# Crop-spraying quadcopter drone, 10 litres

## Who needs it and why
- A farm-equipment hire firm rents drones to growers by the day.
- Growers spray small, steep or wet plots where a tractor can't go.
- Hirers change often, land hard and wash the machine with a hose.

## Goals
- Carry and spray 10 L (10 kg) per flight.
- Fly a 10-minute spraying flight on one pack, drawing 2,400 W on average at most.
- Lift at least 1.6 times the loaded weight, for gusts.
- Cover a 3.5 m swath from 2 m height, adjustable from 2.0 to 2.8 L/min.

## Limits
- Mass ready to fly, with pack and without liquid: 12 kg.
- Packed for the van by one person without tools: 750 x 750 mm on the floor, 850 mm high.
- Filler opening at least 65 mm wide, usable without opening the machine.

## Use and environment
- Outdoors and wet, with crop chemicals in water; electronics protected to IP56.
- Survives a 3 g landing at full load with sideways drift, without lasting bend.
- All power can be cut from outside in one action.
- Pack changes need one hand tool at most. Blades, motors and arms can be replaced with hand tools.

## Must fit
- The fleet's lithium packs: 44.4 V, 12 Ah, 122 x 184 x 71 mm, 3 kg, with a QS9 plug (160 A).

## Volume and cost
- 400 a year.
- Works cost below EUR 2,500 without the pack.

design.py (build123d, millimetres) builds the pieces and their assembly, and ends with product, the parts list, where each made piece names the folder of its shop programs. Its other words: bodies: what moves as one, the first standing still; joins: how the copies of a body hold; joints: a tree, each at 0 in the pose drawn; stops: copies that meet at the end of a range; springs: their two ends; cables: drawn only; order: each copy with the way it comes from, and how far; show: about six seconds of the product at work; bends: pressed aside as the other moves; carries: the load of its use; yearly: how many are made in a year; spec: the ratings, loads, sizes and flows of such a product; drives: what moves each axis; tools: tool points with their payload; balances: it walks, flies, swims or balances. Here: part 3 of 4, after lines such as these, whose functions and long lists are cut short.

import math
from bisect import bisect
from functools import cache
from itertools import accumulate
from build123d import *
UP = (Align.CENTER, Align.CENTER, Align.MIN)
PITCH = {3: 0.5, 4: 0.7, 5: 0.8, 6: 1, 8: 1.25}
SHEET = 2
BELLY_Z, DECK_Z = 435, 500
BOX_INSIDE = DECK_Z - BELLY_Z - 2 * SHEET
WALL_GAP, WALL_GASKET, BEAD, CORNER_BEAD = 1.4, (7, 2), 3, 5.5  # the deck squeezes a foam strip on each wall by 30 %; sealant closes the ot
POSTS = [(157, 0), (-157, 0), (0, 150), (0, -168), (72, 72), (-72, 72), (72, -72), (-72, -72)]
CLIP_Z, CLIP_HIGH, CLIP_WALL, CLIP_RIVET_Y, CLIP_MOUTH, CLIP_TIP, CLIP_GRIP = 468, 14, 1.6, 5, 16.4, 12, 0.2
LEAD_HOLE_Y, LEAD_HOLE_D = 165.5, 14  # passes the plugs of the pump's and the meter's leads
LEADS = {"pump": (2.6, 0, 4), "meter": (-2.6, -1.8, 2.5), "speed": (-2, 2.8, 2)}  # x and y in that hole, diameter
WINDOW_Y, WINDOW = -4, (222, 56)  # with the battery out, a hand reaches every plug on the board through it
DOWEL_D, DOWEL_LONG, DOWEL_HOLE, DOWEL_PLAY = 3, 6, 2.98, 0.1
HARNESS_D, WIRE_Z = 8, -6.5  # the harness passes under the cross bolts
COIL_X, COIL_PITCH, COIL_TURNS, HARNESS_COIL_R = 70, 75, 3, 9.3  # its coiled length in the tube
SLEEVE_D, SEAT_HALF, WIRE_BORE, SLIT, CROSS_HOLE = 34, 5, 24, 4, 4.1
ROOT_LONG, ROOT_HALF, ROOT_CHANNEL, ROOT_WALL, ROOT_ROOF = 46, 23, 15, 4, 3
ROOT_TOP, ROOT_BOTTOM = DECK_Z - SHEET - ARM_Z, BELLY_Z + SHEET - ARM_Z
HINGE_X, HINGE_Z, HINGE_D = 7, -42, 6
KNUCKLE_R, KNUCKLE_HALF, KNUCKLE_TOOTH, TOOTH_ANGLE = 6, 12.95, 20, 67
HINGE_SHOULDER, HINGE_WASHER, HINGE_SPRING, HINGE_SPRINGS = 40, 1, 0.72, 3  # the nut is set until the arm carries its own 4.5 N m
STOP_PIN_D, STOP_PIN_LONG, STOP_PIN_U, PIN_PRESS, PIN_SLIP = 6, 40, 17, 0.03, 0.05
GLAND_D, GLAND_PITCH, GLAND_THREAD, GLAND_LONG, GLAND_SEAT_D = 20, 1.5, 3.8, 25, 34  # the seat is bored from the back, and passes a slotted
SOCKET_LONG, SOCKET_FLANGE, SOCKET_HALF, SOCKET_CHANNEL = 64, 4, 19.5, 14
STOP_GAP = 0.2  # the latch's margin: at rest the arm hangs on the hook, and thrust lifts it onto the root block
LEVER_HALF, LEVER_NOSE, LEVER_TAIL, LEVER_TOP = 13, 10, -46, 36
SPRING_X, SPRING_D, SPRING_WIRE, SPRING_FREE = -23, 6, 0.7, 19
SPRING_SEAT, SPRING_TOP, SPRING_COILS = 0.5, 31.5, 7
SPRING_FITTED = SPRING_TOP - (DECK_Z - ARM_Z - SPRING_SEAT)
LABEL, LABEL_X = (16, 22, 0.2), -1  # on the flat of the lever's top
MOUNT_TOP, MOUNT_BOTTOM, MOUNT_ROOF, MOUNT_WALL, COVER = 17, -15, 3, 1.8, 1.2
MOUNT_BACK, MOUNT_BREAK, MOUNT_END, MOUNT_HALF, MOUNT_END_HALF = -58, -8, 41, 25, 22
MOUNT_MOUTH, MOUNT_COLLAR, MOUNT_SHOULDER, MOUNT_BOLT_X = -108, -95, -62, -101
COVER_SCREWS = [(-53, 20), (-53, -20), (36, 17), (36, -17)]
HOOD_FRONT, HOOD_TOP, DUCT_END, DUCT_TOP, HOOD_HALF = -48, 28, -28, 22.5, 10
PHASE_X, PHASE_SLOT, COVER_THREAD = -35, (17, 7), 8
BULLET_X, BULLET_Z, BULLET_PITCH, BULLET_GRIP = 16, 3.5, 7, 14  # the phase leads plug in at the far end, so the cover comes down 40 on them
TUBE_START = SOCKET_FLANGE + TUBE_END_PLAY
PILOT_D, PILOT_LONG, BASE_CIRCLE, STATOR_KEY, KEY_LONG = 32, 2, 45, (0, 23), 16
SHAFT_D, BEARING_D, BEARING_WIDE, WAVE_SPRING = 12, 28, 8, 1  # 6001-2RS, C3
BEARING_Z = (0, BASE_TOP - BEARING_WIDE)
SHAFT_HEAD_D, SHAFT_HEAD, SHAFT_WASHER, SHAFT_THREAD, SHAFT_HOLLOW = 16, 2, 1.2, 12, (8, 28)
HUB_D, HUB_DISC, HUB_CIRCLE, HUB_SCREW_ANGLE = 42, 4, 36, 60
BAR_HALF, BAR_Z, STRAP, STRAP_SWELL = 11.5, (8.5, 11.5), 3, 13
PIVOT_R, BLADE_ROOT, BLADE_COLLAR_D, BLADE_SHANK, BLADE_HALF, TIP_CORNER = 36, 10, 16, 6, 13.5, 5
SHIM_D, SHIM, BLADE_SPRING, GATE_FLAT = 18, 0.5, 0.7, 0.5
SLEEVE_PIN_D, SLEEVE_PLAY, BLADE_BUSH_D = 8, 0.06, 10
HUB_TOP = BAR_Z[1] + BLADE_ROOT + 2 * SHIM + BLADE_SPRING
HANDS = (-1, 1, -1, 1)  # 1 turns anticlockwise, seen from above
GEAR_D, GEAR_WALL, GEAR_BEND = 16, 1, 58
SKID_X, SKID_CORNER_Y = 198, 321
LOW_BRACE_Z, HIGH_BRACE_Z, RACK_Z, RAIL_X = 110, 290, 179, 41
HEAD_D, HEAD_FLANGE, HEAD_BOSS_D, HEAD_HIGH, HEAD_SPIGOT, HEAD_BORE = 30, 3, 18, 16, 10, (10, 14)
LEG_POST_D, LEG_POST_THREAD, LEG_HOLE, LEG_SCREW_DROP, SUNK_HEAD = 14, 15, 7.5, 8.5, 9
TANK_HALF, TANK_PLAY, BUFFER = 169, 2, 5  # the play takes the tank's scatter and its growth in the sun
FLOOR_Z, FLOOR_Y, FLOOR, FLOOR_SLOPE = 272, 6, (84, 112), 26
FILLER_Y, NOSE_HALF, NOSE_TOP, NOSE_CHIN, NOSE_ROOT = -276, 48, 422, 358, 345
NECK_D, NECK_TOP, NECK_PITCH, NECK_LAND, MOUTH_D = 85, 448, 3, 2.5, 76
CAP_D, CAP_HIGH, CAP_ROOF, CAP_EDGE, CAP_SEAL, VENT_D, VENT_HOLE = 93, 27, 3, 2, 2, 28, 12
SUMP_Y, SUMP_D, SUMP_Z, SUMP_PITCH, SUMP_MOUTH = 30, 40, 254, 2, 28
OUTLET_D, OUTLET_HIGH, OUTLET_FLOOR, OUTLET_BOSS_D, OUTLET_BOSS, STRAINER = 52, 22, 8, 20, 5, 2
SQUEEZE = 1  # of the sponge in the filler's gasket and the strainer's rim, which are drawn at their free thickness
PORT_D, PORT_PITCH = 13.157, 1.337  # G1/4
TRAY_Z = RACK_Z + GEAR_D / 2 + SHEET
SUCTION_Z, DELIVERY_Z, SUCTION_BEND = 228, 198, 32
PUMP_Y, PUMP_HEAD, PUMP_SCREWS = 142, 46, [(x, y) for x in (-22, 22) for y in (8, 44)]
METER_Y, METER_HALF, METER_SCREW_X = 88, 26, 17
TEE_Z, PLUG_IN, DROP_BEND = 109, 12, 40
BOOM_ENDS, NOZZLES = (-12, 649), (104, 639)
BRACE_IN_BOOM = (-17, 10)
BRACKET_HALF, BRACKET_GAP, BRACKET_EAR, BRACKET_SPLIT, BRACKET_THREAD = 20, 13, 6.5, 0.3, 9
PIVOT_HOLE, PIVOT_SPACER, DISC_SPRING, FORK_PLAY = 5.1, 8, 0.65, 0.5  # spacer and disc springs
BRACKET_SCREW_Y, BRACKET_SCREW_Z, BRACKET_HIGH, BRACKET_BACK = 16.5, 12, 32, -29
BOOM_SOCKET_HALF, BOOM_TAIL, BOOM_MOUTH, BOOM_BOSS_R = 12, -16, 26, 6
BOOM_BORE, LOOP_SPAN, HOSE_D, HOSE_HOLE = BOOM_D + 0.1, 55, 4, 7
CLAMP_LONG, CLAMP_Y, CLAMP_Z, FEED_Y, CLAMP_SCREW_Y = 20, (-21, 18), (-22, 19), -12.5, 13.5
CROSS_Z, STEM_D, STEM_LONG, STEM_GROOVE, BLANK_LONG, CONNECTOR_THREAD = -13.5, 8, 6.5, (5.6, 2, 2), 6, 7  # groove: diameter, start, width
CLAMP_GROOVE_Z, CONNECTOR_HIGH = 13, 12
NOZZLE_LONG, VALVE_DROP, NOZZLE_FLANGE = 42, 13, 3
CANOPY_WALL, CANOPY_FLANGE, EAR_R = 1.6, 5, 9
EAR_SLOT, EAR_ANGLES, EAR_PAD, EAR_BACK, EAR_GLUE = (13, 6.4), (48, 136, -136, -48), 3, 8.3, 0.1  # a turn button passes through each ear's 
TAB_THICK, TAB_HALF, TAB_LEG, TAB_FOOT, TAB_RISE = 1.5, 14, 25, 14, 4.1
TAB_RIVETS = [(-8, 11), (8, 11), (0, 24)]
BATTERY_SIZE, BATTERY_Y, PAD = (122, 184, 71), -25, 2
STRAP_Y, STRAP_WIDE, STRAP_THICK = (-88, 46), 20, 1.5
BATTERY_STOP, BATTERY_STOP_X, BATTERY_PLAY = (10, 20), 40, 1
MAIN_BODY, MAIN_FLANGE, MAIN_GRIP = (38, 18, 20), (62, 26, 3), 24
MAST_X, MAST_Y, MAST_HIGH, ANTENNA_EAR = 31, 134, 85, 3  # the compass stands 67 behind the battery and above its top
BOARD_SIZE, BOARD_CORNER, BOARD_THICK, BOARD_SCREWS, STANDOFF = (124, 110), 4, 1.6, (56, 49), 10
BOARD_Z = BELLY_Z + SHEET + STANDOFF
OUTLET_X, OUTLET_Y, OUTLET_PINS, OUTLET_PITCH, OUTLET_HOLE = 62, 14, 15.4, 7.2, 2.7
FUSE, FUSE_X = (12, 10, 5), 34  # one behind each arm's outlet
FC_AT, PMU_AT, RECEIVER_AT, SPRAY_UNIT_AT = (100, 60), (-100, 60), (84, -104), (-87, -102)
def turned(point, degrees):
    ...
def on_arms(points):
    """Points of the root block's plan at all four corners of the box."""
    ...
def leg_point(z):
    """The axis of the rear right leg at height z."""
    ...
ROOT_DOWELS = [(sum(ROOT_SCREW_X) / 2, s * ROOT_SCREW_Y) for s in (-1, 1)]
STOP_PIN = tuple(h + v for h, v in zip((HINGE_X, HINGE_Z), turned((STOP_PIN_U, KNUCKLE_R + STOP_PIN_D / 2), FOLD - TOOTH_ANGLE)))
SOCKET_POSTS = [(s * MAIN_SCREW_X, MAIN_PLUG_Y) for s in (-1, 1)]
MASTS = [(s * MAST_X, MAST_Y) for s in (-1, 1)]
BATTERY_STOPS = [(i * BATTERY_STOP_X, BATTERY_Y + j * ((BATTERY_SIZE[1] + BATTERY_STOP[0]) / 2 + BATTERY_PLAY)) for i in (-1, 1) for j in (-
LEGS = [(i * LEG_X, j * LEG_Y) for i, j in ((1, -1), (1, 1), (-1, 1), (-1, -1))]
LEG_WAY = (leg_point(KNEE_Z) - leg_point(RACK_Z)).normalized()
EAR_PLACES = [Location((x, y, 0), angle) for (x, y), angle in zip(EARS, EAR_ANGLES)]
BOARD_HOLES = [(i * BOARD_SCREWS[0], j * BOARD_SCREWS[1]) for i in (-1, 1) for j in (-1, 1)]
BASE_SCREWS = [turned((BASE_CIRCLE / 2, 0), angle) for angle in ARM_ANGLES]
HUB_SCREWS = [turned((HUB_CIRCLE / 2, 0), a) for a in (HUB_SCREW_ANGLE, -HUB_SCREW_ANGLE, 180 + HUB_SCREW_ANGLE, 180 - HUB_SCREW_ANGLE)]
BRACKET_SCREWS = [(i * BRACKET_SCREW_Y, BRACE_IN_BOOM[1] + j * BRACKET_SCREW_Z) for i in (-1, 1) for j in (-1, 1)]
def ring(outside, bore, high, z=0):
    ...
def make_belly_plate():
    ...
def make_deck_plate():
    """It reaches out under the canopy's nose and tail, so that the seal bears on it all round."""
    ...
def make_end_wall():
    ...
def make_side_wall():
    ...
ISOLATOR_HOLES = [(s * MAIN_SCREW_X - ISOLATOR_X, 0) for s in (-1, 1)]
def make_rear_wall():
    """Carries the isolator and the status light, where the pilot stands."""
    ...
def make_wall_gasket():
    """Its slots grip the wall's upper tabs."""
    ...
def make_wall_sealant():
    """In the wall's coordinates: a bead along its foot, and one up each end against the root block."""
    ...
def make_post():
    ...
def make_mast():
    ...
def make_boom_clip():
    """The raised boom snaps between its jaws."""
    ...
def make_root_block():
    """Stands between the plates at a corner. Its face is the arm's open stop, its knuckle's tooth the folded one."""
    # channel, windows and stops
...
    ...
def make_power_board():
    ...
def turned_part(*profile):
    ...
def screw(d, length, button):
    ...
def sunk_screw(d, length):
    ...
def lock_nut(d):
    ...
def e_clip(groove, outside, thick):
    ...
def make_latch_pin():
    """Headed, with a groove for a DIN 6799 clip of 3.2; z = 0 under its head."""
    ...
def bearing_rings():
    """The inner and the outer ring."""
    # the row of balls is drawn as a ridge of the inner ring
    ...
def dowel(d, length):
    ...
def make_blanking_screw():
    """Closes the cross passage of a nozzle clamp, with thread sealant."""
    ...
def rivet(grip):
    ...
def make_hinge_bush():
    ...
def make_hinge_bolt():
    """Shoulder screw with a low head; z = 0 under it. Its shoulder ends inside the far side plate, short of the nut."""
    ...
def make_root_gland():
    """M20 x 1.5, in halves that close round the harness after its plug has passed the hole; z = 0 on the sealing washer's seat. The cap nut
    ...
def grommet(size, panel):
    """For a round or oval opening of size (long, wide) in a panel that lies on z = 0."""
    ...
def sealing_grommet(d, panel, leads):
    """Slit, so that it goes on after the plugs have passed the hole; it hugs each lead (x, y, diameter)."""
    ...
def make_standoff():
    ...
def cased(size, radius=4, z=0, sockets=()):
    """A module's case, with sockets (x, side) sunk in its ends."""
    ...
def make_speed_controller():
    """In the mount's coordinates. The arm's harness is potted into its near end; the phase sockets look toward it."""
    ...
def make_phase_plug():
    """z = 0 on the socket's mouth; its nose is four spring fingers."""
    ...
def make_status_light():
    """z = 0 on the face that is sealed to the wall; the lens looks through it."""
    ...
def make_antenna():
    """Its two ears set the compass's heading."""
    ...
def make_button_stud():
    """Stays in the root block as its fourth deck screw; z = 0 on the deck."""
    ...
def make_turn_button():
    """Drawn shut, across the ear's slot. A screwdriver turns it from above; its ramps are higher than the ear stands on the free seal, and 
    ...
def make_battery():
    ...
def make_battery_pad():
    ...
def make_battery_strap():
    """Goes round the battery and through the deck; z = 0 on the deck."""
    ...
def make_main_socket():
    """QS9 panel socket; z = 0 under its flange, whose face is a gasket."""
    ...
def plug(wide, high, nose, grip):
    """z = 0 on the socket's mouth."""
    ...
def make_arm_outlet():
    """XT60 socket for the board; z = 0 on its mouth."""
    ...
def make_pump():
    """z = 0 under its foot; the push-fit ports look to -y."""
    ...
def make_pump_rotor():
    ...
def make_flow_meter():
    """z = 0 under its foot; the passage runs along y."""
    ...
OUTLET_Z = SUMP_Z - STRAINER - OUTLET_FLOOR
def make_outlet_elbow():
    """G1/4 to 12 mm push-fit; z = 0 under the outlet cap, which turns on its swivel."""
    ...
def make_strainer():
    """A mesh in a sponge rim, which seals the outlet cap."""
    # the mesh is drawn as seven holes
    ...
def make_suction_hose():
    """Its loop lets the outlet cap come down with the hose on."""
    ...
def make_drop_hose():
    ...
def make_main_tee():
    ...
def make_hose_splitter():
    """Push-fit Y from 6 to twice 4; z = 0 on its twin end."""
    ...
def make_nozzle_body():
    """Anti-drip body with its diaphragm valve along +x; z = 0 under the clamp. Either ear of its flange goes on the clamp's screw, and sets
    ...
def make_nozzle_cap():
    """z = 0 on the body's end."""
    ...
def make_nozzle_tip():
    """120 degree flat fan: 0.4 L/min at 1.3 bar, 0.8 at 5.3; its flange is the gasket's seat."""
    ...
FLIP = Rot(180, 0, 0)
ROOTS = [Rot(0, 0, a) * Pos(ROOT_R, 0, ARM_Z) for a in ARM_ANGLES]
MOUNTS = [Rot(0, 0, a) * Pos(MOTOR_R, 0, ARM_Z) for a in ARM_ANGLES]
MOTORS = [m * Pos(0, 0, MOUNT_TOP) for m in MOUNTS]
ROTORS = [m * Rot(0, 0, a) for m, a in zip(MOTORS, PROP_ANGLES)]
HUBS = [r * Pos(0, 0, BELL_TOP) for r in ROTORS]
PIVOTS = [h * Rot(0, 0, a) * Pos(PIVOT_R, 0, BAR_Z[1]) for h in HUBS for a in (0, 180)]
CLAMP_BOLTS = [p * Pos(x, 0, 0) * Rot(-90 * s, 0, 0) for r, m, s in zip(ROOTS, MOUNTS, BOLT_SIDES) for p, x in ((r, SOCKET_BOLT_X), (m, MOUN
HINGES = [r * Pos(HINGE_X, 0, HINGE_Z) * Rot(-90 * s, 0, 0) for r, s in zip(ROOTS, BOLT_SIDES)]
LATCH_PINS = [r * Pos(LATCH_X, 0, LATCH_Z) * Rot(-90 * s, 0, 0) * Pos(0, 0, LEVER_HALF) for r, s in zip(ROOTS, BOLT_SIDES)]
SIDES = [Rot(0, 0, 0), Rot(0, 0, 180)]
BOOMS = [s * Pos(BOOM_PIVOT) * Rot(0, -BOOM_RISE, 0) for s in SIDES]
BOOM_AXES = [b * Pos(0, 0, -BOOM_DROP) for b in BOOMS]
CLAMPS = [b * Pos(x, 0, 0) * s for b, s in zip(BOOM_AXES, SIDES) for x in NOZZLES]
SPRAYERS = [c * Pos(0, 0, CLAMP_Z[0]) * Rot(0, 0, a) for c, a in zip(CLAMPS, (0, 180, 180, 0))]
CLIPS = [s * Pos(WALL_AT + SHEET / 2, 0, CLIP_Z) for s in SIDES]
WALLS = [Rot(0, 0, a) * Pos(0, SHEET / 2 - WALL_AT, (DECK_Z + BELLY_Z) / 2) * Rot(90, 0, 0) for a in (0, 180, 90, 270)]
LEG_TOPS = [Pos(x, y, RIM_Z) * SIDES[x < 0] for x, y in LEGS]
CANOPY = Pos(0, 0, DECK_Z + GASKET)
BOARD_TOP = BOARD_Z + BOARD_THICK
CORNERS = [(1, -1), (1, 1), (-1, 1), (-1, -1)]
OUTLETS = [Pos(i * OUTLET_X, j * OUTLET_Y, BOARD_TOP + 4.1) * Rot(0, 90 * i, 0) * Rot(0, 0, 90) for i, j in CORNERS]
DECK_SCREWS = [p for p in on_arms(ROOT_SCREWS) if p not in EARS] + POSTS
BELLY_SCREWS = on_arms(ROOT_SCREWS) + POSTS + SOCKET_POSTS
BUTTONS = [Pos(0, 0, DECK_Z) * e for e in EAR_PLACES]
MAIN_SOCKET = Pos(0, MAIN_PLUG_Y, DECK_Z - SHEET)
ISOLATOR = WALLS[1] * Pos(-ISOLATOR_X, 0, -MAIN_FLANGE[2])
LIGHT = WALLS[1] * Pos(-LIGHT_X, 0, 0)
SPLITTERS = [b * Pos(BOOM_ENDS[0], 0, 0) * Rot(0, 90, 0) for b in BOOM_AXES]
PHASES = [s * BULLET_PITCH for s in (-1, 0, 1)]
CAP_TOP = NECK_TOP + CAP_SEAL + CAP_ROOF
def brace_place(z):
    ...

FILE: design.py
if __name__ == "__main__":
    frame_screw, board_screw, cover_screw = screw(4, 12, True), screw(3, 6, True), screw(3, 8, True)
    nut_3, nut_4, nut_5 = lock_nut(3), lock_nut(4), lock_nut(5)
    belly_plate, deck_plate, side_wall, post, boom_clip = make_belly_plate(), make_deck_plate(), make_side_wall(), make_post(), make_boom_clip()
    wall_gasket, wall_sealant, mast, short_dowel = make_wall_gasket(), make_wall_sealant(), make_mast(), dowel(DOWEL_D, DOWEL_LONG)
    root_block, arm_socket, hinge_bolt, hinge_bush = make_root_block(), make_arm_socket(), make_hinge_bolt(), make_hinge_bush()
    hinge_washer, hinge_spring, nut_washer = ring(2 * KNUCKLE_R, HINGE_D + 0.1, HINGE_WASHER), ring(12.5, 6.2, HINGE_SPRING), ring(10, 5.3, 1)
    latch_lever, latch_spring, latch_pin, latch_clip, stop_pin = make_latch_lever(), make_latch_spring(), make_latch_pin(), e_clip(3.2, 7, 0.6), dowel(STOP_PIN_D, STOP_PIN_LONG)
    arm_tube, motor_mount, mount_cover, clamp_bolt, esc = make_arm_tube(), make_motor_mount(), make_mount_cover(), screw(4, 45, True), make_speed_controller()
    phase_plug = make_phase_plug()
    motor_base, motor_shaft, motor_bell, rotor_ring, magnet_set, stator = make_motor_base(), make_motor_shaft(), make_motor_bell(), make_rotor_ring(), make_magnet_set(), make_stator()
    (inner_ring, outer_ring), shaft_washer, shaft_screw = bearing_rings(), ring(15, 5.3, SHAFT_WASHER), screw(5, 10, True)
    bearing_spacer, wave_spring, stator_dowel = ring(15, SHAFT_D + 0.1, BEARING_Z[1] - BEARING_WIDE), ring(27.5, 23, WAVE_SPRING), dowel(DOWEL_D, KEY_LONG)
    motor_screw, hub_screw, blade_bolt = screw(4, 10, False), screw(3, 10, False), screw(5, 25, True)
    prop_hub, hub_strap, blade_sleeve, blade_bush = make_prop_hub(), make_hub_strap(), make_blade_sleeve(), make_blade_bush()
    blade_shim, blade_spring, blade_cw, blade_ccw = ring(SHIM_D, SLEEVE_PIN_D + 0.2, SHIM), ring(SHIM_D, SLEEVE_PIN_D + 0.2, BLADE_SPRING), make_blade_cw(), make_blade_ccw()
    phase_grommet, root_gland = grommet(PHASE_SLOT, DUCT_TOP - MOUNT_TOP + MOUNT_ROOF), make_root_gland()
    mount_bush = sealing_grommet(WIRE_BORE, MOUNT_BACK + MOUNT_WALL - MOUNT_SHOULDER, [(-WIRE_Z, 0, HARNESS_D)])
    skid_loop, low_brace, high_brace, cross_tube, rack_rail, leg_head = make_skid_loop(), make_low_brace(), make_high_brace(), make_cross_tube(), make_rack_rail(), make_leg_head()
    leg_bolt, leg_washer, tank_buffer, pump_screw = screw(6, 16, False), ring(12, 6.4, 1.6), ring(HEAD_D, LEG_POST_D, BUFFER), screw(4, 8, True)
    leg_post, leg_screw = make_leg_post(), sunk_screw(4, 12)
    boom_bracket, bracket_cap, boom_socket, boom_tube, nozzle_clamp = make_boom_bracket(), make_bracket_cap(), make_boom_socket(), make_boom_tube(), make_nozzle_clamp()
    bracket_screw, boom_bolt, boom_washer, disc_spring, clamp_screw = screw(3, 20, False), screw(5, 50, True), ring(12, 5.3, 1), ring(12, 5.2, DISC_SPRING), screw(3, 45, False)
    nozzle_body, nozzle_cap, nozzle_tip, hose_splitter, stem_seal = make_nozzle_body(), make_nozzle_cap(), make_nozzle_tip(), make_hose_splitter(), Torus(3.5, 0.75)
    connector = turned_part((1.1, -CONNECTOR_THREAD), (2.5, -CONNECTOR_THREAD), (2.5, 0), (4, 0), (4, CONNECTOR_HIGH), (HOSE_D / 2, CONNECTOR_HIGH), (HOSE_D / 2, 2), (1.1, 2))
    boom_plug = turned_part((0, 1.5), (8, 1.5), (9, 0.5), (9, 0), (8.2, 0), (8.2, -7), (7.5, -8), (6.5, -8), (6.5, 0), (0, 0))
    vent = turned_part((0.8, 2), (11, 2), (VENT_D / 2, 0.6), (VENT_D / 2, 0), (VENT_HOLE / 2, 0), (VENT_HOLE / 2, -CAP_ROOF), (6.7, -CAP_ROOF), (5.5, -8), (0.8, -8))
    standoff, arm_outlet, arm_plug, battery_pad, battery_strap = make_standoff(), make_arm_outlet(), plug(15.5, 8.2, 8, 14), make_battery_pad(), make_battery_strap()
    main_socket, main_plug, battery_stop = make_main_socket(), plug(*MAIN_BODY[:2], 14, MAIN_GRIP), ring(BATTERY_STOP[0], 4, BATTERY_STOP[1])
    tab_rivet, clip_rivet, blanking_screw = rivet(CANOPY_WALL + TAB_THICK + 0.1), rivet(SHEET + CLIP_WALL + 0.05), make_blanking_screw()
    button_stud, turn_button, ear_pad = make_button_stud(), make_turn_button(), make_ear_pad()
    latch_label, arm_fuse = Box(*LABEL, align=UP), cased(FUSE, 2)

    assembly = Compound(children=[
        Pos(0, 0, BELLY_Z) * belly_plate,  # Belly plate-1
        Pos(0, 0, DECK_Z - SHEET) * deck_plate,  # Deck plate-1

        WALLS[0] * make_end_wall(),  # End wall-1
        WALLS[1] * make_rear_wall(),  # Rear wall-1
        *[w * side_wall for w in WALLS[2:]],  # Side wall
        *[w * Pos(0, BOX_INSIDE / 2 - WALL_GAP, SHEET / 2) * Rot(-90, 0, 0) * wall_gasket for w in WALLS],  # Wall gasket
        *[w * wall_sealant for w in WALLS],  # Wall sealant
        *[Pos(x, y, BELLY_Z + SHEET) * post for x, y in POSTS + SOCKET_POSTS],  # Post
        *[Pos(x, y, BELLY_Z) * short_dowel for x, y in on_arms(ROOT_DOWELS)],  # Root dowel
        *[Pos(x, y, BELLY_Z) * FLIP * frame_screw for x, y in BELLY_SCREWS],  # Belly screw, thread lock
        *[Pos(x, y, DECK_Z) * frame_screw for x, y in DECK_SCREWS],  # Deck screw, thread lock
        *[Pos(x, y, DECK_Z) * mast for x, y in MASTS],  # Mast
        *[Pos(x, y, z) * f * frame_screw for z, f in ((DECK_Z - SHEET, FLIP), (DECK_Z + MAST_HIGH + ANTENNA_EAR, Pos())) for x, y in MASTS],  # Mast screw, nylon patch
        *[c * boom_clip for c in CLIPS],  # Boom clip
        *[c * Pos(-SHEET, s * CLIP_RIVET_Y, 0) * Rot(0, -90, 0) * clip_rivet for c in CLIPS for s in (-1, 1)],  # Clip rivet
        *[r * root_block for r in ROOTS],  # Root block
        *[r * Pos(-ROOT_WALL, 0, WIRE_Z) * Rot(0, -90, 0) * root_gland for r in ROOTS],  # Root gland
        *[h * f * Pos(0, 0, KNUCKLE_HALF) * hinge_bush for h in HINGES for f in (Pos(), FLIP)],  # Hinge bush
        *[h * f * Pos(0, 0, KNUCKLE_HALF) * hinge_washer for h in HINGES for f in (Pos(), FLIP)],  # Hinge friction washer
        *[h * Pos(0, 0, SOCKET_HALF + k * HINGE_SPRING) * hinge_spring for h in HINGES for k in range(HINGE_SPRINGS)],  # Hinge spring
        *[h * Pos(0, 0, SOCKET_HALF + HINGE_SPRINGS * HINGE_SPRING) * hinge_bolt for h in HINGES],  # Hinge bolt
        *[h * FLIP * Pos(0, 0, SOCKET_HALF) * nut_washer for h in HINGES],  # Hinge nut washer
        *[h * FLIP * Pos(0, 0, SOCKET_HALF + 1) * nut_5 for h in HINGES],  # Hinge nut
        *[r * latch_lever for r in ROOTS],  # Latch lever
        *[p * latch_pin for p in LATCH_PINS],  # Latch pin
        *[p * Pos(0, 0, -2 * LEVER_HALF - 0.72) * Rot(0, 0, 180) * latch_clip for p in LATCH_PINS],  # Latch clip
        *[r * Pos(LABEL_X, 0, LEVER_TOP) * latch_label for r in ROOTS],  # Latch label
        *[r * Pos(SPRING_X, 0, SPRING_TOP - SPRING_FITTED) * latch_spring for r in ROOTS],  # Latch spring
        *[r * arm_socket for r in ROOTS],  # Arm socket
        *[r * Pos(STOP_PIN[0], STOP_PIN_LONG / 2, STOP_PIN[1]) * Rot(90, 0, 0) * stop_pin for r in ROOTS],  # Stop pin
        *[r * Pos(TUBE_START, 0, 0) * arm_tube for r in ROOTS],  # Arm tube
        *[b * Pos(0, 0, SOCKET_HALF) * clamp_bolt for b in CLAMP_BOLTS],  # Clamp bolt
        *[b * FLIP * Pos(0, 0, SOCKET_HALF) * nut_4 for b in CLAMP_BOLTS],  # Clamp nut
        *[m * motor_mount for m in MOUNTS],  # Motor mount
        *[m * Pos(MOUNT_SHOULDER, 0, 0) * Rot(0, 90, 0) * mount_bush for m in MOUNTS],  # Harness bush
        *[m * Pos(0, 0, MOUNT_BOTTOM - COVER) * mount_cover for m in MOUNTS],  # Mount cover
        *[m * Pos(x, y, MOUNT_BOTTOM - COVER) * FLIP * cover_screw for m in MOUNTS for x, y in COVER_SCREWS],  # Cover screw, thread lock
        *[m * esc for m in MOUNTS],  # Speed controller
        *[m * Pos(BULLET_X, y, BULLET_Z) * Rot(0, 90, 0) * phase_plug for m in MOUNTS for y in PHASES],  # Phase plug
        *[m * Pos(PHASE_X, 0, MOUNT_TOP - MOUNT_ROOF) * phase_grommet for m in MOUNTS],  # Phase grommet
        *[m * motor_base for m in MOTORS],  # Motor base
        *[m * Pos(x, y, -MOUNT_ROOF) * FLIP * motor_screw for m in MOTORS for x, y in BASE_SCREWS],  # Motor screw, thread lock
        *[m * Pos(*STATOR_KEY, 0) * stator_dowel for m in MOTORS],  # Stator dowel
        *[m * stator for m in MOTORS],  # Motor stator
        *[m * Pos(0, 0, z) * outer_ring for m in MOTORS for z in BEARING_Z],  # Bearing outer ring
        *[m * Pos(0, 0, z) * inner_ring for m in MOTORS for z in BEARING_Z],  # Bearing inner ring
        *[m * Pos(0, 0, BEARING_WIDE) * bearing_spacer for m in MOTORS],  # Bearing spacer
        *[m * Pos(0, 0, BEARING_Z[1] - WAVE_SPRING) * wave_spring for m in MOTORS],  # Wave spring
        *[r * motor_shaft for r in ROTORS],  # Motor shaft
        *[r * Pos(0, 0, -SHAFT_WASHER) * shaft_washer for r in ROTORS],  # Shaft washer
        *[r * Pos(0, 0, -SHAFT_WASHER) * FLIP * shaft_screw for r in ROTORS],  # Shaft screw, thread lock
        *[r * motor_bell for r in ROTORS],  # Motor bell
        *[r * rotor_ring for r in ROTORS],  # Rotor ring
        *[r * magnet_set for r in ROTORS],  # Rotor magnets
        *[h * prop_hub for h in HUBS],  # Propeller hub
        *[h * Pos(x, y, HUB_DISC) * hub_screw for h in HUBS for x, y in HUB_SCREWS],  # Hub screw, thread lock
        *[h * Pos(0, 0, HUB_TOP) * hub_strap for h in HUBS],  # Hub strap
        *[p * blade_sleeve for p in PIVOTS],  # Blade sleeve
        *[p * Pos(0, 0, z) * blade_shim for p in PIVOTS for z in (0, SHIM + BLADE_ROOT)],  # Blade washer
        *[p * Pos(0, 0, 2 * SHIM + BLADE_ROOT) * blade_spring for p in PIVOTS],  # Blade spring
        *[p * Pos(0, 0, HUB_TOP - BAR_Z[1] + STRAP) * blade_bolt for p in PIVOTS],  # Blade bolt
        *[p * Pos(0, 0, BAR_Z[0] - BAR_Z[1]) * FLIP * nut_5 for p in PIVOTS],  # Blade nut
        *[p * Pos(0, 0, SHIM + BLADE_ROOT / 2) * blade_bush for p in PIVOTS],  # Blade bush
        *[p * Pos(0, 0, SHIM + BLADE_ROOT / 2) * blade_cw for k, p in enumerate(PIVOTS) if HANDS[k // 2] < 0],  # Propeller blade CW
        *[p * Pos(0, 0, SHIM + BLADE_ROOT / 2) * blade_ccw for k, p in enumerate(PIVOTS) if HANDS[k // 2] > 0],  # Propeller blade CCW
        *[s * Pos(SKID_X, 0, GEAR_D / 2) * skid_loop for s in SIDES],  # Skid loop
        *[s * brace_place(LOW_BRACE_Z) * low_brace for s in SIDES],  # Low brace
        *[s * brace_place(HIGH_BRACE_Z) * high_brace for s in SIDES],  # High brace
        *[s * Location(Plane((0, leg_point(RACK_Z).Y, RACK_Z), x_dir=(1, 0, 0), z_dir=(0, LEG_WAY.Y, LEG_WAY.Z))) * cross_tube for s in SIDES],  # Cross tube
        *[s * Pos(RAIL_X, 0, RACK_Z) * Rot(0, 0, 90) * Rot(90, 0, 0) * rack_rail for s in SIDES],  # Rack rail
        *[t * Pos(0, 0, -HEAD_HIGH) * leg_head for t in LEG_TOPS],  # Leg head
        *[t * leg_post for t in LEG_TOPS],  # Leg post
        *[t * Pos(HEAD_BOSS_D / 2, 0, -LEG_SCREW_DROP) * Rot(0, 90, 0) * leg_screw for t in LEG_TOPS],  # Leg screw, thread lock
        *[Pos(x, y, BELLY_Z - BUFFER) * tank_buffer for x, y in LEGS],  # Tank buffer
        *[Pos(x, y, BELLY_Z + SHEET) * leg_washer for x, y in LEGS],  # Leg washer
        *[Pos(x, y, BELLY_Z + SHEET + 1.6) * leg_bolt for x, y in LEGS],  # Leg bolt, thread lock
        Pos(0, 0, TRAY_Z - SHEET) * make_pump_tray(),  # Pump tray-1
        Pos(0, 0, 0) * make_tank(),  # Tank-1
        Pos(0, FILLER_Y, NOSE_TOP) * make_filler_neck(),  # Filler neck-1
        Pos(0, SUMP_Y, FLOOR_Z) * FLIP * make_sump_neck(),  # Sump neck-1
        Pos(0, FILLER_Y, CAP_TOP) * make_filler_cap(),  # Filler cap-1
        Pos(0, FILLER_Y, NECK_TOP) * ring(NECK_D, MOUTH_D - 2, CAP_SEAL + SQUEEZE),  # Filler gasket-1
        Pos(0, FILLER_Y, CAP_TOP) * vent,  # Vent valve-1
        Pos(0, SUMP_Y, SUMP_Z - STRAINER) * make_strainer(),  # Strainer-1
        Pos(0, SUMP_Y, OUTLET_Z) * make_outlet_cap(),  # Outlet cap-1
        Pos(0, SUMP_Y, OUTLET_Z) * Rot(0, 0, 90) * make_outlet_elbow(),  # Outlet elbow-1
        Pos(0, 0, 0) * make_suction_hose(),  # Suction hose-1
        Pos(0, PUMP_Y, TRAY_Z) * make_pump(),  # Pump-1
        Pos(0, PUMP_Y + PUMP_HEAD + 1.2, TRAY_Z + 30) * Rot(-90, 0, 0) * make_pump_rotor(),  # Pump motor bell-1
        Pos(0, PUMP_Y - 14 + PLUG_IN, DELIVERY_Z) * Rot(90, 0, 0) * ring(8, 5, PUMP_Y - 14 + 2 * PLUG_IN - METER_Y - METER_HALF),  # Delivery hose-1
        Pos(0, METER_Y, TRAY_Z) * make_flow_meter(),  # Flow meter-1
        *[Pos(x, y, TRAY_Z - SHEET) * FLIP * pump_screw for x, y in [*[(x, PUMP_Y + y) for x, y in PUMP_SCREWS], (METER_SCREW_X, METER_Y), (-METER_SCREW_X, METER_Y)]],  # Pump screw, thread lock
        Pos(0, 0, 0) * make_drop_hose(),  # Drop hose-1
        Pos(0, 0, TEE_Z) * make_main_tee(),  # Main tee-1
        *[b * boom_bracket for b in BOOMS],  # Boom bracket
        *[b * bracket_cap for b in BOOMS],  # Bracket cap
        *[b * Pos(BRACKET_BACK, y, z) * Rot(0, -90, 0) * bracket_screw for b in BOOMS for y, z in BRACKET_SCREWS],  # Bracket screw, thread lock
        *[b * Pos(BRACKET_BACK, 0, BRACE_IN_BOOM[1]) * Rot(0, 90, 0) * short_dowel for b in BOOMS],  # Bracket dowel
        *[b * Rot(90, 0, 0) * Pos(0, 0, BRACKET_HALF + k * DISC_SPRING) * disc_spring for b in BOOMS for k in (0, 1)],  # Disc spring
        *[b * Rot(90, 0, 0) * Pos(0, 0, BRACKET_HALF + 2 * DISC_SPRING) * boom_bolt for b in BOOMS],  # Boom bolt
        *[b * Rot(-90, 0, 0) * Pos(0, 0, BRACKET_GAP) * ring(PIVOT_SPACER, 5.2, PIVOT_SPACER) for b in BOOMS],  # Pivot spacer
        *[b * Rot(-90, 0, 0) * Pos(0, 0, BRACKET_GAP + PIVOT_SPACER) * nut_5 for b in BOOMS],  # Boom nut
        *[b * Rot(a, 0, 0) * Pos(0, 0, BOOM_SOCKET_HALF) * boom_washer for b in BOOMS for a in (90, -90)],  # Friction washer
        *[b * boom_socket for b in BOOMS],  # Boom socket
        *[b * boom_tube for b in BOOM_AXES],  # Boom tube
        *[b * Pos(BOOM_ENDS[1], 0, 0) * Rot(0, 90, 0) * boom_plug for b in BOOM_AXES],  # Boom plug
        *[s * hose_splitter for s in SPLITTERS],  # Hose splitter
        *[c * nozzle_clamp for c in CLAMPS],  # Nozzle clamp
        *[c * Pos(0, CLAMP_SCREW_Y, CLAMP_GROOVE_Z) * clamp_screw for c in CLAMPS],  # Nozzle screw
        *[c * Pos(0, CLAMP_SCREW_Y, CLAMP_Z[0] - NOZZLE_FLANGE) * FLIP * nut_3 for c in CLAMPS],  # Nozzle nut
        *[c * Pos(0, FEED_Y, CLAMP_GROOVE_Z) * connector for c in CLAMPS],  # Nozzle connector
        *[c * Pos(0, CLAMP_Y[0], CROSS_Z) * Rot(90, 0, 0) * blanking_screw for c in CLAMPS],  # Blanking screw
        *[s * nozzle_body for s in SPRAYERS],  # Nozzle body
        *[s * Pos(0, 0, STEM_GROOVE[1] + STEM_GROOVE[2] / 2) * stem_seal for s in SPRAYERS],  # Nozzle O-ring
        *[s * Pos(0, 0, -NOZZLE_LONG) * nozzle_tip for s in SPRAYERS],  # Nozzle tip
        *[s * Pos(0, 0, -NOZZLE_LONG) * nozzle_cap for s in SPRAYERS],  # Nozzle cap
        *[Pos(x, y, BELLY_Z + SHEET) * standoff for x, y in BOARD_HOLES],  # Standoff
        *[Pos(x, y, z) * f * board_screw for z, f in ((BELLY_Z, FLIP), (BOARD_TOP, Pos())) for x, y in BOARD_HOLES],  # Board screw, thread lock
        Pos(0, 0, BOARD_Z) * make_power_board(),  # Power board-1
        *[o * arm_outlet for o in OUTLETS],  # Arm outlet
        *[o * arm_plug for o in OUTLETS],  # Arm plug
        *[Pos(i * FUSE_X, j * OUTLET_Y, BOARD_TOP) * arm_fuse for i, j in CORNERS],  # Arm fuse
        Pos(0, LEAD_HOLE_Y, BELLY_Z) * sealing_grommet(LEAD_HOLE_D, SHEET, LEADS.values()),  # Grommet-1
        Pos(0, WINDOW_Y, DECK_Z - SHEET) * Rot(0, 0, 90) * grommet(WINDOW, SHEET),  # Deck grommet-1
        MAIN_SOCKET * main_socket,  # Main socket-1
        *[Pos(x, y, DECK_Z - SHEET + MAIN_FLANGE[2]) * frame_screw for x, y in SOCKET_POSTS],  # Socket screw, thread lock
        MAIN_SOCKET * Pos(0, 0, MAIN_FLANGE[2]) * main_plug,  # Battery plug-1
        ISOLATOR * main_socket,  # Isolator socket-1
        *[WALLS[1] * Pos(x, y, SHEET) * frame_screw for x, y in ISOLATOR_HOLES],  # Isolator screw
        *[WALLS[1] * Pos(x, y, -MAIN_FLANGE[2]) * FLIP * nut_4 for x, y in ISOLATOR_HOLES],  # Isolator nut
        ISOLATOR * Pos(0, 0, MAIN_FLANGE[2]) * main_plug,  # Isolator plug-1
        *[Pos(0, y, DECK_Z) * battery_pad for y in STRAP_Y],  # Battery pad
        *[Pos(x, y, DECK_Z) * battery_stop for x, y in BATTERY_STOPS],  # Battery stop
        *[Pos(x, y, DECK_Z - SHEET) * FLIP * frame_screw for x, y in BATTERY_STOPS],  # Stop screw, nylon patch
        Pos(0, BATTERY_Y, DECK_Z + PAD) * make_battery(),  # Battery-1
        *[Pos(0, y, DECK_Z) * battery_strap for y in STRAP_Y],  # Battery strap
        Pos(*FC_AT, DECK_Z) * cased((36, 50, 3), 3),  # Damping pad-1
        Pos(*FC_AT, DECK_Z) * cased((40, 56, 14), z=3, sockets=[(-8, -1), (8, -1), (0, 1)]),  # Flight controller-1
        Pos(*PMU_AT, DECK_Z) * cased((40, 50, 14), sockets=[(-10, -1), (0, -1), (10, -1), (-10, 1), (10, 1)]),  # Power module-1
        Pos(*RECEIVER_AT, DECK_Z) * cased((28, 42, 12), sockets=[(0, 1)]),  # Receiver-1
        Pos(*SPRAY_UNIT_AT, DECK_Z) * cased((42, 42, 12), sockets=[(x, 1) for x in (-15, -5, 5, 15)]),  # Spray interface-1
        LIGHT * make_status_light(),  # Status light-1
        Pos(0, MAST_Y, DECK_Z + MAST_HIGH) * make_antenna(),  # Satellite antenna-1
        CANOPY * make_canopy(),  # Canopy-1
        CANOPY * make_canopy_gasket(),  # Canopy gasket-1
        *[CANOPY * Pos(0, 0, CANOPY_WALL + EAR_GLUE) * e * ear_pad for e in EAR_PLACES],  # Ear pad
        CANOPY * make_vent_membrane(),  # Vent membrane-1
        CANOPY * make_lift_tab(),  # Lift tab-1
        CANOPY * make_tab_sealant(),  # Tab sealant-1
        *[CANOPY * Location(FACET) * Pos(x, y, 0.08) * tab_rivet for x, y in TAB_RIVETS],  # Tab rivet
        *[b * button_stud for b in BUTTONS],  # Button stud, nylon patch
        *[b * turn_button for b in BUTTONS],  # Turn button
    ])


# ---------------------------------------------------------------- product

def at(place, x=0, y=0, z=0):
    return [round(v, 3) for v in (place * Pos(x, y, z)).position]


def way(place, x=0, y=0, z=0):
    return [round(v, 5) for v in (place * Pos(x, y, z)).position - place.position]


def of(name, k, each=1):
    """The copies of a piece that belong to the k-th arm, boom or blade."""
    return [f"{name}-{k * each + i + 1}" for i in range(each)]


def one(name, k):
    return f"{name}-{k + 1}"


def made(folder, material, finish, **more):
    return {"folder": folder, "material": material, "finish": finish, **more}


def unit(name, finish, grams, material="PA6", **more):
    return {"bought": name, "finish": finish, "material": material, "grams": grams, **more}


def standard(name):
    return {"bought": name, "finish": "stainless steel", "material": "stainless steel 304"}


def thread(male, d, pitch, start, end):
    return {"male": male, "d": d, "pitch": pitch, "from": list(start), "to": list(end)}


def put(copies, direction=None, travel=30, **more):
    step = {"put": [copies] if isinstance(copies, str) else copies, **more}
    return {**step, "from": list(direction), "travel": travel} if direction else step


def group(name, *steps):
    return {"group": name, "steps": list(steps)}


ALU, ALU_SHEET, STAINLESS, CARBON, ACETAL, RUBBER = "aluminium 6061-T6", "aluminium 5052-H32", "stainless steel 303", "phenolic laminate", "acetal (POM)", "rubber EPDM"
SPRING_STEEL = "stainless spring steel 301"
RED, BLACK, GREY = "#a3141c anodised", "#262626 plastic", "#474747 paint"
ABOVE, BELOW, REAR, FRONT = (0, 0, 1), (0, 0, -1), (0, 1, 0), (0, -1, 0)
ARM_NAMES, BOOM_NAMES = ("front right", "rear right", "rear left", "front left"), ("right", "left")
BLADES = [f"Propeller blade {'CW' if HANDS[k // 2] < 0 else 'CCW'}-{k // 4 * 2 + k % 2 + 1}" for k in range(8)]
PUMP = "diaphragm pump with brushless motor 24 V 60 W with its driver, limited to 2.5 A, 3.2 L/min, built-in relief valve 6 bar, push-fit ports, brass inserts"
FASTENER = "slotted turn button on an M4 stud, with friction spring"
MOTOR = "frameless brushless motor 89 x 18, coated stator with 36 slots and ring of 42 magnets, sensorless, 100 rpm/V, 44.4 V 1800 W"

pieces = {
    "Belly plate": made("belly_plate", CARBON, BLACK), "Deck plate": made("deck_plate", CARBON, "#333333 plastic"),
    "End wall": made("end_wall", CARBON, BLACK), "Rear wall": made("rear_wall", CARBON, BLACK), "Side wall": made("side_wall", CARBON, BLACK),
    "Wall gasket": made("wall_gasket", "foam", "black rubber"),  # closed-cell EPDM
    "Post": made("post", ALU, "black anodised"), "Mast": made("mast", ALU, "black anodised"), "Boom clip": made("boom_clip", ACETAL, "black plastic", flexible=True),
    "Root block": made("root_block", ALU, RED), "Arm socket": made("arm_socket", ALU, RED), "Latch lever": made("latch_lever", ALU, RED),
    "Latch spring": made("latch_spring", "stainless steel 304", "stainless steel"),
    "Arm tube": made("arm_tube", CARBON, BLACK), "Motor mount": made("motor_mount", ALU, RED), "Mount cover": made("mount_cover", ALU_SHEET, RED),
    "Motor base": made("motor_base", ALU, RED), "Motor shaft": made("motor_shaft", STAINLESS, "stainless steel"), "Motor bell": made("motor_bell", ALU, RED),
    "Rotor ring": made("rotor_ring", "mild steel S235", "#222222 paint"), "Propeller hub": made("prop_hub", ALU, RED), "Hub strap": made("hub_strap", ALU, RED),
    "Blade sleeve": made("blade_sleeve", STAINLESS, "stainless steel"),
    "Propeller blade CW": made("blade_cw", "PA6-GF30", BLACK), "Propeller blade CCW": made("blade_ccw", "PA6-GF30", BLACK),
    "Skid loop": made("skid_loop", ALU, GREY), "Low brace": made("low_brace", ALU, GREY), "High brace": made("high_brace", ALU, GREY),
    "Cross tube": made("cross_tube", ALU, GREY), "Rack rail": made("rack_rail", ALU, GREY), "Leg head": made("leg_head", ALU, GREY),
    "Leg post": made("leg_post", ALU, "black anodised"), "Pump tray": made("pump_tray", ALU_SHEET, GREY),
    "Tank": made("tank", "HDPE", "white plastic"),
    "Filler neck": made("filler_neck", "HDPE", "white plastic", threads=[thread(True, NECK_D, NECK_PITCH, (0, 0, NECK_TOP - NOSE_TOP), (0, 0, NECK_PITCH))]),
    "Sump neck": made("sump_neck", "HDPE", "white plastic", threads=[thread(True, SUMP_D, SUMP_PITCH, (0, 0, FLOOR_Z - SUMP_Z), (0, 0, SUMP_PITCH))]),
    "Filler cap": made("filler_cap", "PP", "white plastic", threads=[thread(False, NECK_D, NECK_PITCH, (0, 0, -CAP_HIGH), (0, 0, -CAP_ROOF - CAP_SEAL))]),
    "Outlet cap": made("outlet_cap", "PP", "white plastic", threads=[thread(False, SUMP_D, SUMP_PITCH, (0, 0, OUTLET_HIGH), (0, 0, OUTLET_FLOOR + STRAINER)),
                                                                    thread(False, PORT_D, PORT_PITCH, (0, 0, 0), (0, 0, OUTLET_FLOOR))]),
    "Boom bracket": made("boom_bracket", ALU, RED), "Bracket cap": made("bracket_cap", ALU, RED), "Boom socket": made("boom_socket", ALU, RED),
    "Boom tube": made("boom_tube", CARBON, BLACK), "Nozzle clamp": made("nozzle_clamp", ACETAL, "black plastic"),
    "Canopy": made("canopy", "ASA", "white plastic"), "Ear pad": made("ear_pad", "ASA", "white plastic"),
    "Lift tab": made("lift_tab", ALU_SHEET, RED), "Battery pad": made("battery_pad", RUBBER, "black rubber"),
    "Power board": made("power_board", "FR4", "green"),
    **{name: standard("ISO7380 M4x12") for name in ("Belly screw, thread lock", "Deck screw, thread lock", "Mast screw, nylon patch", "Socket screw, thread lock", "Isolator screw", "Stop screw, nylon patch")},
    **{name: standard(size) for name, size in {
        "Blanking screw": "ISO4026 M3x6", "Cover screw, thread lock": "ISO7380 M3x8", "Board screw, thread lock": "ISO7380 M3x6", "Pump screw, thread lock": "ISO7380 M4x8",
        "Clamp bolt": "ISO7380 M4x45", "Shaft screw, thread lock": "ISO7380 M5x10", "Blade bolt": "ISO7380 M5x25", "Boom bolt": "ISO7380 M5x50",
        "Motor screw, thread lock": "ISO4762 M4x10", "Hub screw, thread lock": "ISO4762 M3x10", "Leg bolt, thread lock": "ISO4762 M6x16", "Bracket screw, thread lock": "ISO4762 M3x20", "Nozzle screw": "ISO4762 M3x45",
        "Clamp nut": "ISO10511 M4", "Blade nut": "ISO7040 M5", "Boom nut": "ISO7040 M5", "Hinge nut": "ISO7040 M5", "Nozzle nut": "ISO10511 M3", "Isolator nut": "ISO10511 M4",
        "Leg screw, thread lock": "ISO10642 M4x12", "Leg washer": "ISO7089 M6", "Hinge nut washer": "ISO7089 M5", "Latch clip": "DIN6799 3.2",
        "Root dowel": "ISO2338 3x6", "Bracket dowel": "ISO2338 3x6", "Stator dowel": "ISO2338 3x16"}.items()},
    "Hinge bolt": unit("low-head shoulder screw 6 x 40, M5", "stainless steel", 12, "stainless steel 304",
                       threads=[thread(True, 5, PITCH[5], (0, 0, -HINGE_SHOULDER), (0, 0, -HINGE_SHOULDER - 9.5))]),
    "Hinge friction washer": unit("phenolic friction washer 6.1 x 12 x 1", "#4a3324 plastic", 0.12, "phenolic laminate"),
    "Stop pin": unit("hardened dowel pin ISO 8734 C1 6 x 40", "stainless steel", 8.7, "stainless steel 420"),
    "Latch pin": unit("grooved clevis pin 4 x 26", "stainless steel", 2.9, STAINLESS),
    "Latch label": unit("self-adhesive polyester label 16 x 22, printed on its back: HOLD ARM, THEN PRESS", "yellow plastic", 0.1, "PC"),  # PC stands for polyester
    "Button stud, nylon patch": unit(FASTENER, "stainless steel", 2.5, STAINLESS, threads=[thread(True, 4, PITCH[4], (0, 0, 0), (0, 0, -10))]),
    "Turn button": unit(FASTENER, "stainless steel", 2.3, STAINLESS),
    **{name: {"bought": size, "finish": "aluminium", "material": ALU_SHEET} for name, size in (("Tab rivet", "RIVET 3x3.2"), ("Clip rivet", "RIVET 3x3.65"))},
    "Friction washer": unit("phenolic friction washer 5.3 x 12 x 1", "#4a3324 plastic", 0.13, "phenolic laminate"), "Pivot spacer": unit("spacer 5.2 x 8 x 8", "aluminium", 0.6, ALU),
    # the disc and wave springs are drawn flat, at their fitted height
    "Disc spring": unit("disc spring 12 x 5.2 x 0.6, 0.95 free, 520 N", "stainless steel", 0.4, SPRING_STEEL),  # nested in pairs: they hold the boom with 2 N m
    "Hinge spring": unit("disc spring 12.5 x 6.2 x 0.7, 1.0 free, 620 N", "stainless steel", 0.5, SPRING_STEEL),  # nested in threes: they give the hinge 5 N m
    "Blade spring": unit("disc spring 18 x 8.2 x 0.5, 1.1 free, 230 N", "stainless steel", 0.8, SPRING_STEEL),
    "Wave spring": unit("bearing preload wave washer 23 x 27.5, 2.4 free, 40 N", "stainless steel", 0.4, SPRING_STEEL),
    "Bearing outer ring": {"bought": "BEARING 6001", "grams": 15}, "Bearing inner ring": {"bought": "BEARING 6001", "grams": 7},
    "Bearing spacer": unit("bearing spacer 12.1 x 15 x 16", "aluminium", 2.7, ALU),
    "Shaft washer": unit("large washer ISO 7093 M5", "stainless steel", 1.4, "stainless steel 304"),
    "Hinge bush": unit("polymer plain bearing 6 x 8 x 8", "grey plastic", 0.25, ACETAL),
    "Blade bush": unit("bronze bush 8 x 10 x 10, knurled for moulding in", "bronze", 2.4, "phosphor bronze"),
    "Blade washer": unit("acetal washer 8.2 x 18 x 0.5", "black plastic", 0.15, ACETAL),
    "Motor stator": unit(MOTOR, "copper", 290, "electrical steel M270-35A"),
    "Rotor magnets": unit(MOTOR, "nickel", 76, "mild steel S235"),  # NdFeB; steel stands for it
    "Speed controller": unit("potted sensorless speed controller 44.4 V 80 A", "black plastic", 65, "aluminium 6061-T6"),
    "Phase plug": unit("4 mm bullet plug with sealing sleeve, 70 A", "black rubber", 1.5, "phosphor bronze"),
    "Phase grommet": unit("oval rubber grommet 17 x 7", "black rubber", 0.7, RUBBER),

    "Root gland": unit("split cable gland M20 x 1.5 with sealing washer and strain relief, for an 8 mm cable, IP67", "black plastic", 9,
                       threads=[thread(True, GLAND_D, GLAND_PITCH, (0, 0, 0), (0, 0, -GLAND_THREAD))]),
    "Harness bush": unit("split strain-relief grommet for a 24 hole and an 8 mm cable", "black rubber", 4, RUBBER),
    "Deck grommet": unit("rubber edge trim for a 2 mm panel, 510 long", "black rubber", 4, RUBBER),
    "Wall sealant": unit("polyurethane sealant", "black rubber", 3, "TPU"), "Tab sealant": unit("polyurethane sealant", "white rubber", 0.2, "TPU"),
    "Canopy gasket": unit("self-adhesive hollow D seal 6 x 4, soft closed-cell EPDM, 0.06 N/mm at 30 %, 1,125 long", "black rubber", 6, "foam"),
    "Tank buffer": unit("EPDM foam washer 14 x 30 x 5", "black rubber", 0.6, "foam"),
    "Filler gasket": unit("flat gasket, closed-cell FKM sponge 74 x 85 x 3", "black rubber", 2, "foam"),
    "Vent valve": unit("push-in tank breather valve, 12 mm", "#a3262b plastic", 3, "silicone"),
    "Strainer": unit("strainer disc 50 mesh, stainless with closed-cell FKM sponge rim, 39 x 3", "black rubber", 2, "foam"),
    "Outlet elbow": unit("push-fit swivel elbow G1/4 with O-ring to 12 mm", "black plastic", 14, ACETAL, threads=[thread(True, PORT_D, PORT_PITCH, (0, 0, 0), (0, 0, 7))]),
    "Suction hose": unit("polyurethane hose 12 x 9, bent", "clear", 13, "TPU"), "Delivery hose": unit("polyurethane hose 8 x 5", "clear", 2, "TPU"),
    "Drop hose": unit("polyurethane hose 8 x 5, bent", "clear", 5, "TPU"), "Main tee": unit("push-fit tee 6-8-6", "#27508f plastic", 9, ACETAL),
    "Pump": unit(PUMP, "black plastic", 330, threads=[thread(False, 4, PITCH[4], (x, y, 0), (x, y, 7)) for x, y in PUMP_SCREWS]),
    "Pump motor bell": unit(PUMP, "black paint", 60, "mild steel S235"),
    "Flow meter": unit("turbine flow meter 0.3 to 6 L/min, 5 V, push-fit 8 mm, brass inserts", "white plastic", 28, ACETAL,
                       threads=[thread(False, 4, PITCH[4], (s * METER_SCREW_X, 0, 0), (s * METER_SCREW_X, 0, 7)) for s in (-1, 1)]),
    "Boom plug": unit("rubber tube plug 18 x 1", "black rubber", 1, RUBBER),
    "Hose splitter": unit("push-fit Y 6 to 2 x 4 mm, 10 bar", "black plastic", 4, ACETAL),
    "Nozzle connector": unit("push-fit connector M5 with sealing washer to 4 mm, 10 bar", "stainless steel", 3, "stainless steel 316", threads=[thread(True, 5, PITCH[5], (0, 0, 0), (0, 0, -CONNECTOR_THREAD))]),
    "Nozzle body": unit("anti-drip nozzle body with FKM diaphragm, 8 mm plug-in stem and flange", "black plastic", 20, "PP"),
    "Nozzle O-ring": {"bought": "ORING 5.5x1.5", "finish": "black rubber", "material": "rubber FKM"},
    "Nozzle cap": unit("quick nozzle cap with gasket", "#1fa024 plastic", 5, "PP"), "Nozzle tip": unit("flat fan tip 120-015, 0.6 L/min at 3 bar", "#1fa024 plastic", 1.5, ACETAL),
    "Standoff": unit("hexagon spacer M3 x 10, tapped through", "aluminium", 0.6, ALU, threads=[thread(False, 3, PITCH[3], (0, 0, 0), (0, 0, STANDOFF))]),
    "Battery stop": unit("nylon spacer 10 x 20, tapped M4", "black plastic", 1.5, threads=[thread(False, 4, PITCH[4], (0, 0, 0), (0, 0, BATTERY_STOP[1]))]),
    "Vent membrane": unit("self-adhesive waterproof vent membrane, 0.8 thick", "black fabric", 2, "felt"),
    "Arm outlet": unit("XT60PW board socket, 60 A", "yellow plastic", 5), "Arm plug": unit("XT60 plug, 60 A", "yellow plastic", 5),
    "Arm fuse": unit("surface-mount fuse 60 A, 75 V DC", "white plastic", 1.5),
    **{name: unit("QS9 panel socket with gasket, 160 A, 260 A peak", "black plastic", 24) for name in ("Main socket", "Isolator socket")},
    "Battery plug": unit("QS9 plug, 160 A, 260 A peak", "black plastic", 22),
    "Isolator plug": unit("QS9-S anti-spark loop plug with seal, 160 A, 260 A peak", "#c0281e plastic", 28),
    "Grommet": unit("split sealing grommet for a 14 hole and three leads", "black rubber", 0.8, RUBBER),
    "Battery": unit("lithium polymer battery 44.4 V 12 Ah, 533 Wh, with protection, thermistor and charge indicator", "#2c3340 plastic", 3000, "ABS"),
    "Battery strap": unit("hook-and-loop battery strap 20 x 450", "black fabric", 10, "fabric", flexible=True),
    "Damping pad": unit("adhesive damping foam pad 36 x 50 x 3", "grey rubber", 2, "foam"),
    "Flight controller": unit("flight controller with gyros, accelerometers and barometer, 5 V 2 W", "#b8b8b8 paint", 46, "ABS"),
    "Power module": unit("power module and bus hub, 44.4 V to 5 V 3 A", "#b8b8b8 paint", 38, "ABS"),
    "Receiver": unit("radio receiver 2.4 GHz, 5 V", "black plastic", 14, "ABS"),
    "Spray interface": unit("pump and flow meter interface module, 5 V", "#777777 paint", 18, "ABS"),
    "Status light": unit("sealed status light module, 5 V 1 W", "white plastic", 8, "PC"),
    "Satellite antenna": unit("satellite receiver with antenna and compass, 5 V", "white plastic", 36, "ABS"),
}

bodies, joints, joins, stops, springs, drives, cables, arm_groups, arm_steps, latch_steps, boom_steps = {"frame": ["Belly plate-1"]}, [], [], [], [], [], [], [], [], [], []

# Rail 44.4 V: battery, QS9 plug, isolator, 8 AWG, power board; 55 A over a flight, 65 A in a loaded hover, 160 A for seconds. Each speed controller has a 60 A fuse on the power board, an XT60 and a round polyurethane harness
#   of two thin-wall FEP 12 AWG cores, 2.9 across (16 A, 40 A peak), and a signal pair from the flight controller by way of the power board, and three phase leads with plugs to its stator. There is no brake or encoder.
# Rail 24 V, 2.5 A: the power board's fused converter and a switch in the plus lead, to the pump, whose driver limits the current. The spray interface closes that switch,
#   sets the pump's speed by a lead of its own and reads the flow meter; these three leads plug in at pump and meter.
# Rail 5 V, 3 A: the power module, fused on the power board, to flight controller, receiver, antenna, status light and spray interface.
# The radio disarms motors and pump. The red loop plug in the rear wall goes in last, with the canopy shut; pulling it cuts every rail.
# IP56: box and canopy are one closed room, sealed by the walls' sealant and gaskets, the glands, the grommet and the canopy's gasket, and vented through its membrane. The speed controllers are potted.
LEAD_LOOP = [(108, 20, 455), (124, 48, 463), (114, 78, 470), (113, 107, 475)]
HARNESS_COIL = [(COIL_X + COIL_PITCH * k / 8, *turned((0, -HARNESS_COIL_R), 45 * k)) for k in range(1, 8 * COIL_TURNS)]
LIFTED = -round(math.degrees(STOP_GAP / (ROOT_TOP - HINGE_Z)), 1)


def cable(d, finish, *through):
    cables.append({"d": d, "finish": finish, "through": [[body, list(point), *[list(v) for v in more]] for body, point, *more in through]})


def spray_socket(x):
    return (SPRAY_UNIT_AT[0] + x, SPRAY_UNIT_AT[1] + 20, DECK_Z + 6), REAR


def lead(d, finish, start, *points):
    """A cable that stays on the frame; its ends are (point, direction)."""
    cable(d, finish, ("frame", *start), *[("frame", p) for p in points[:-1]], ("frame", *points[-1]))
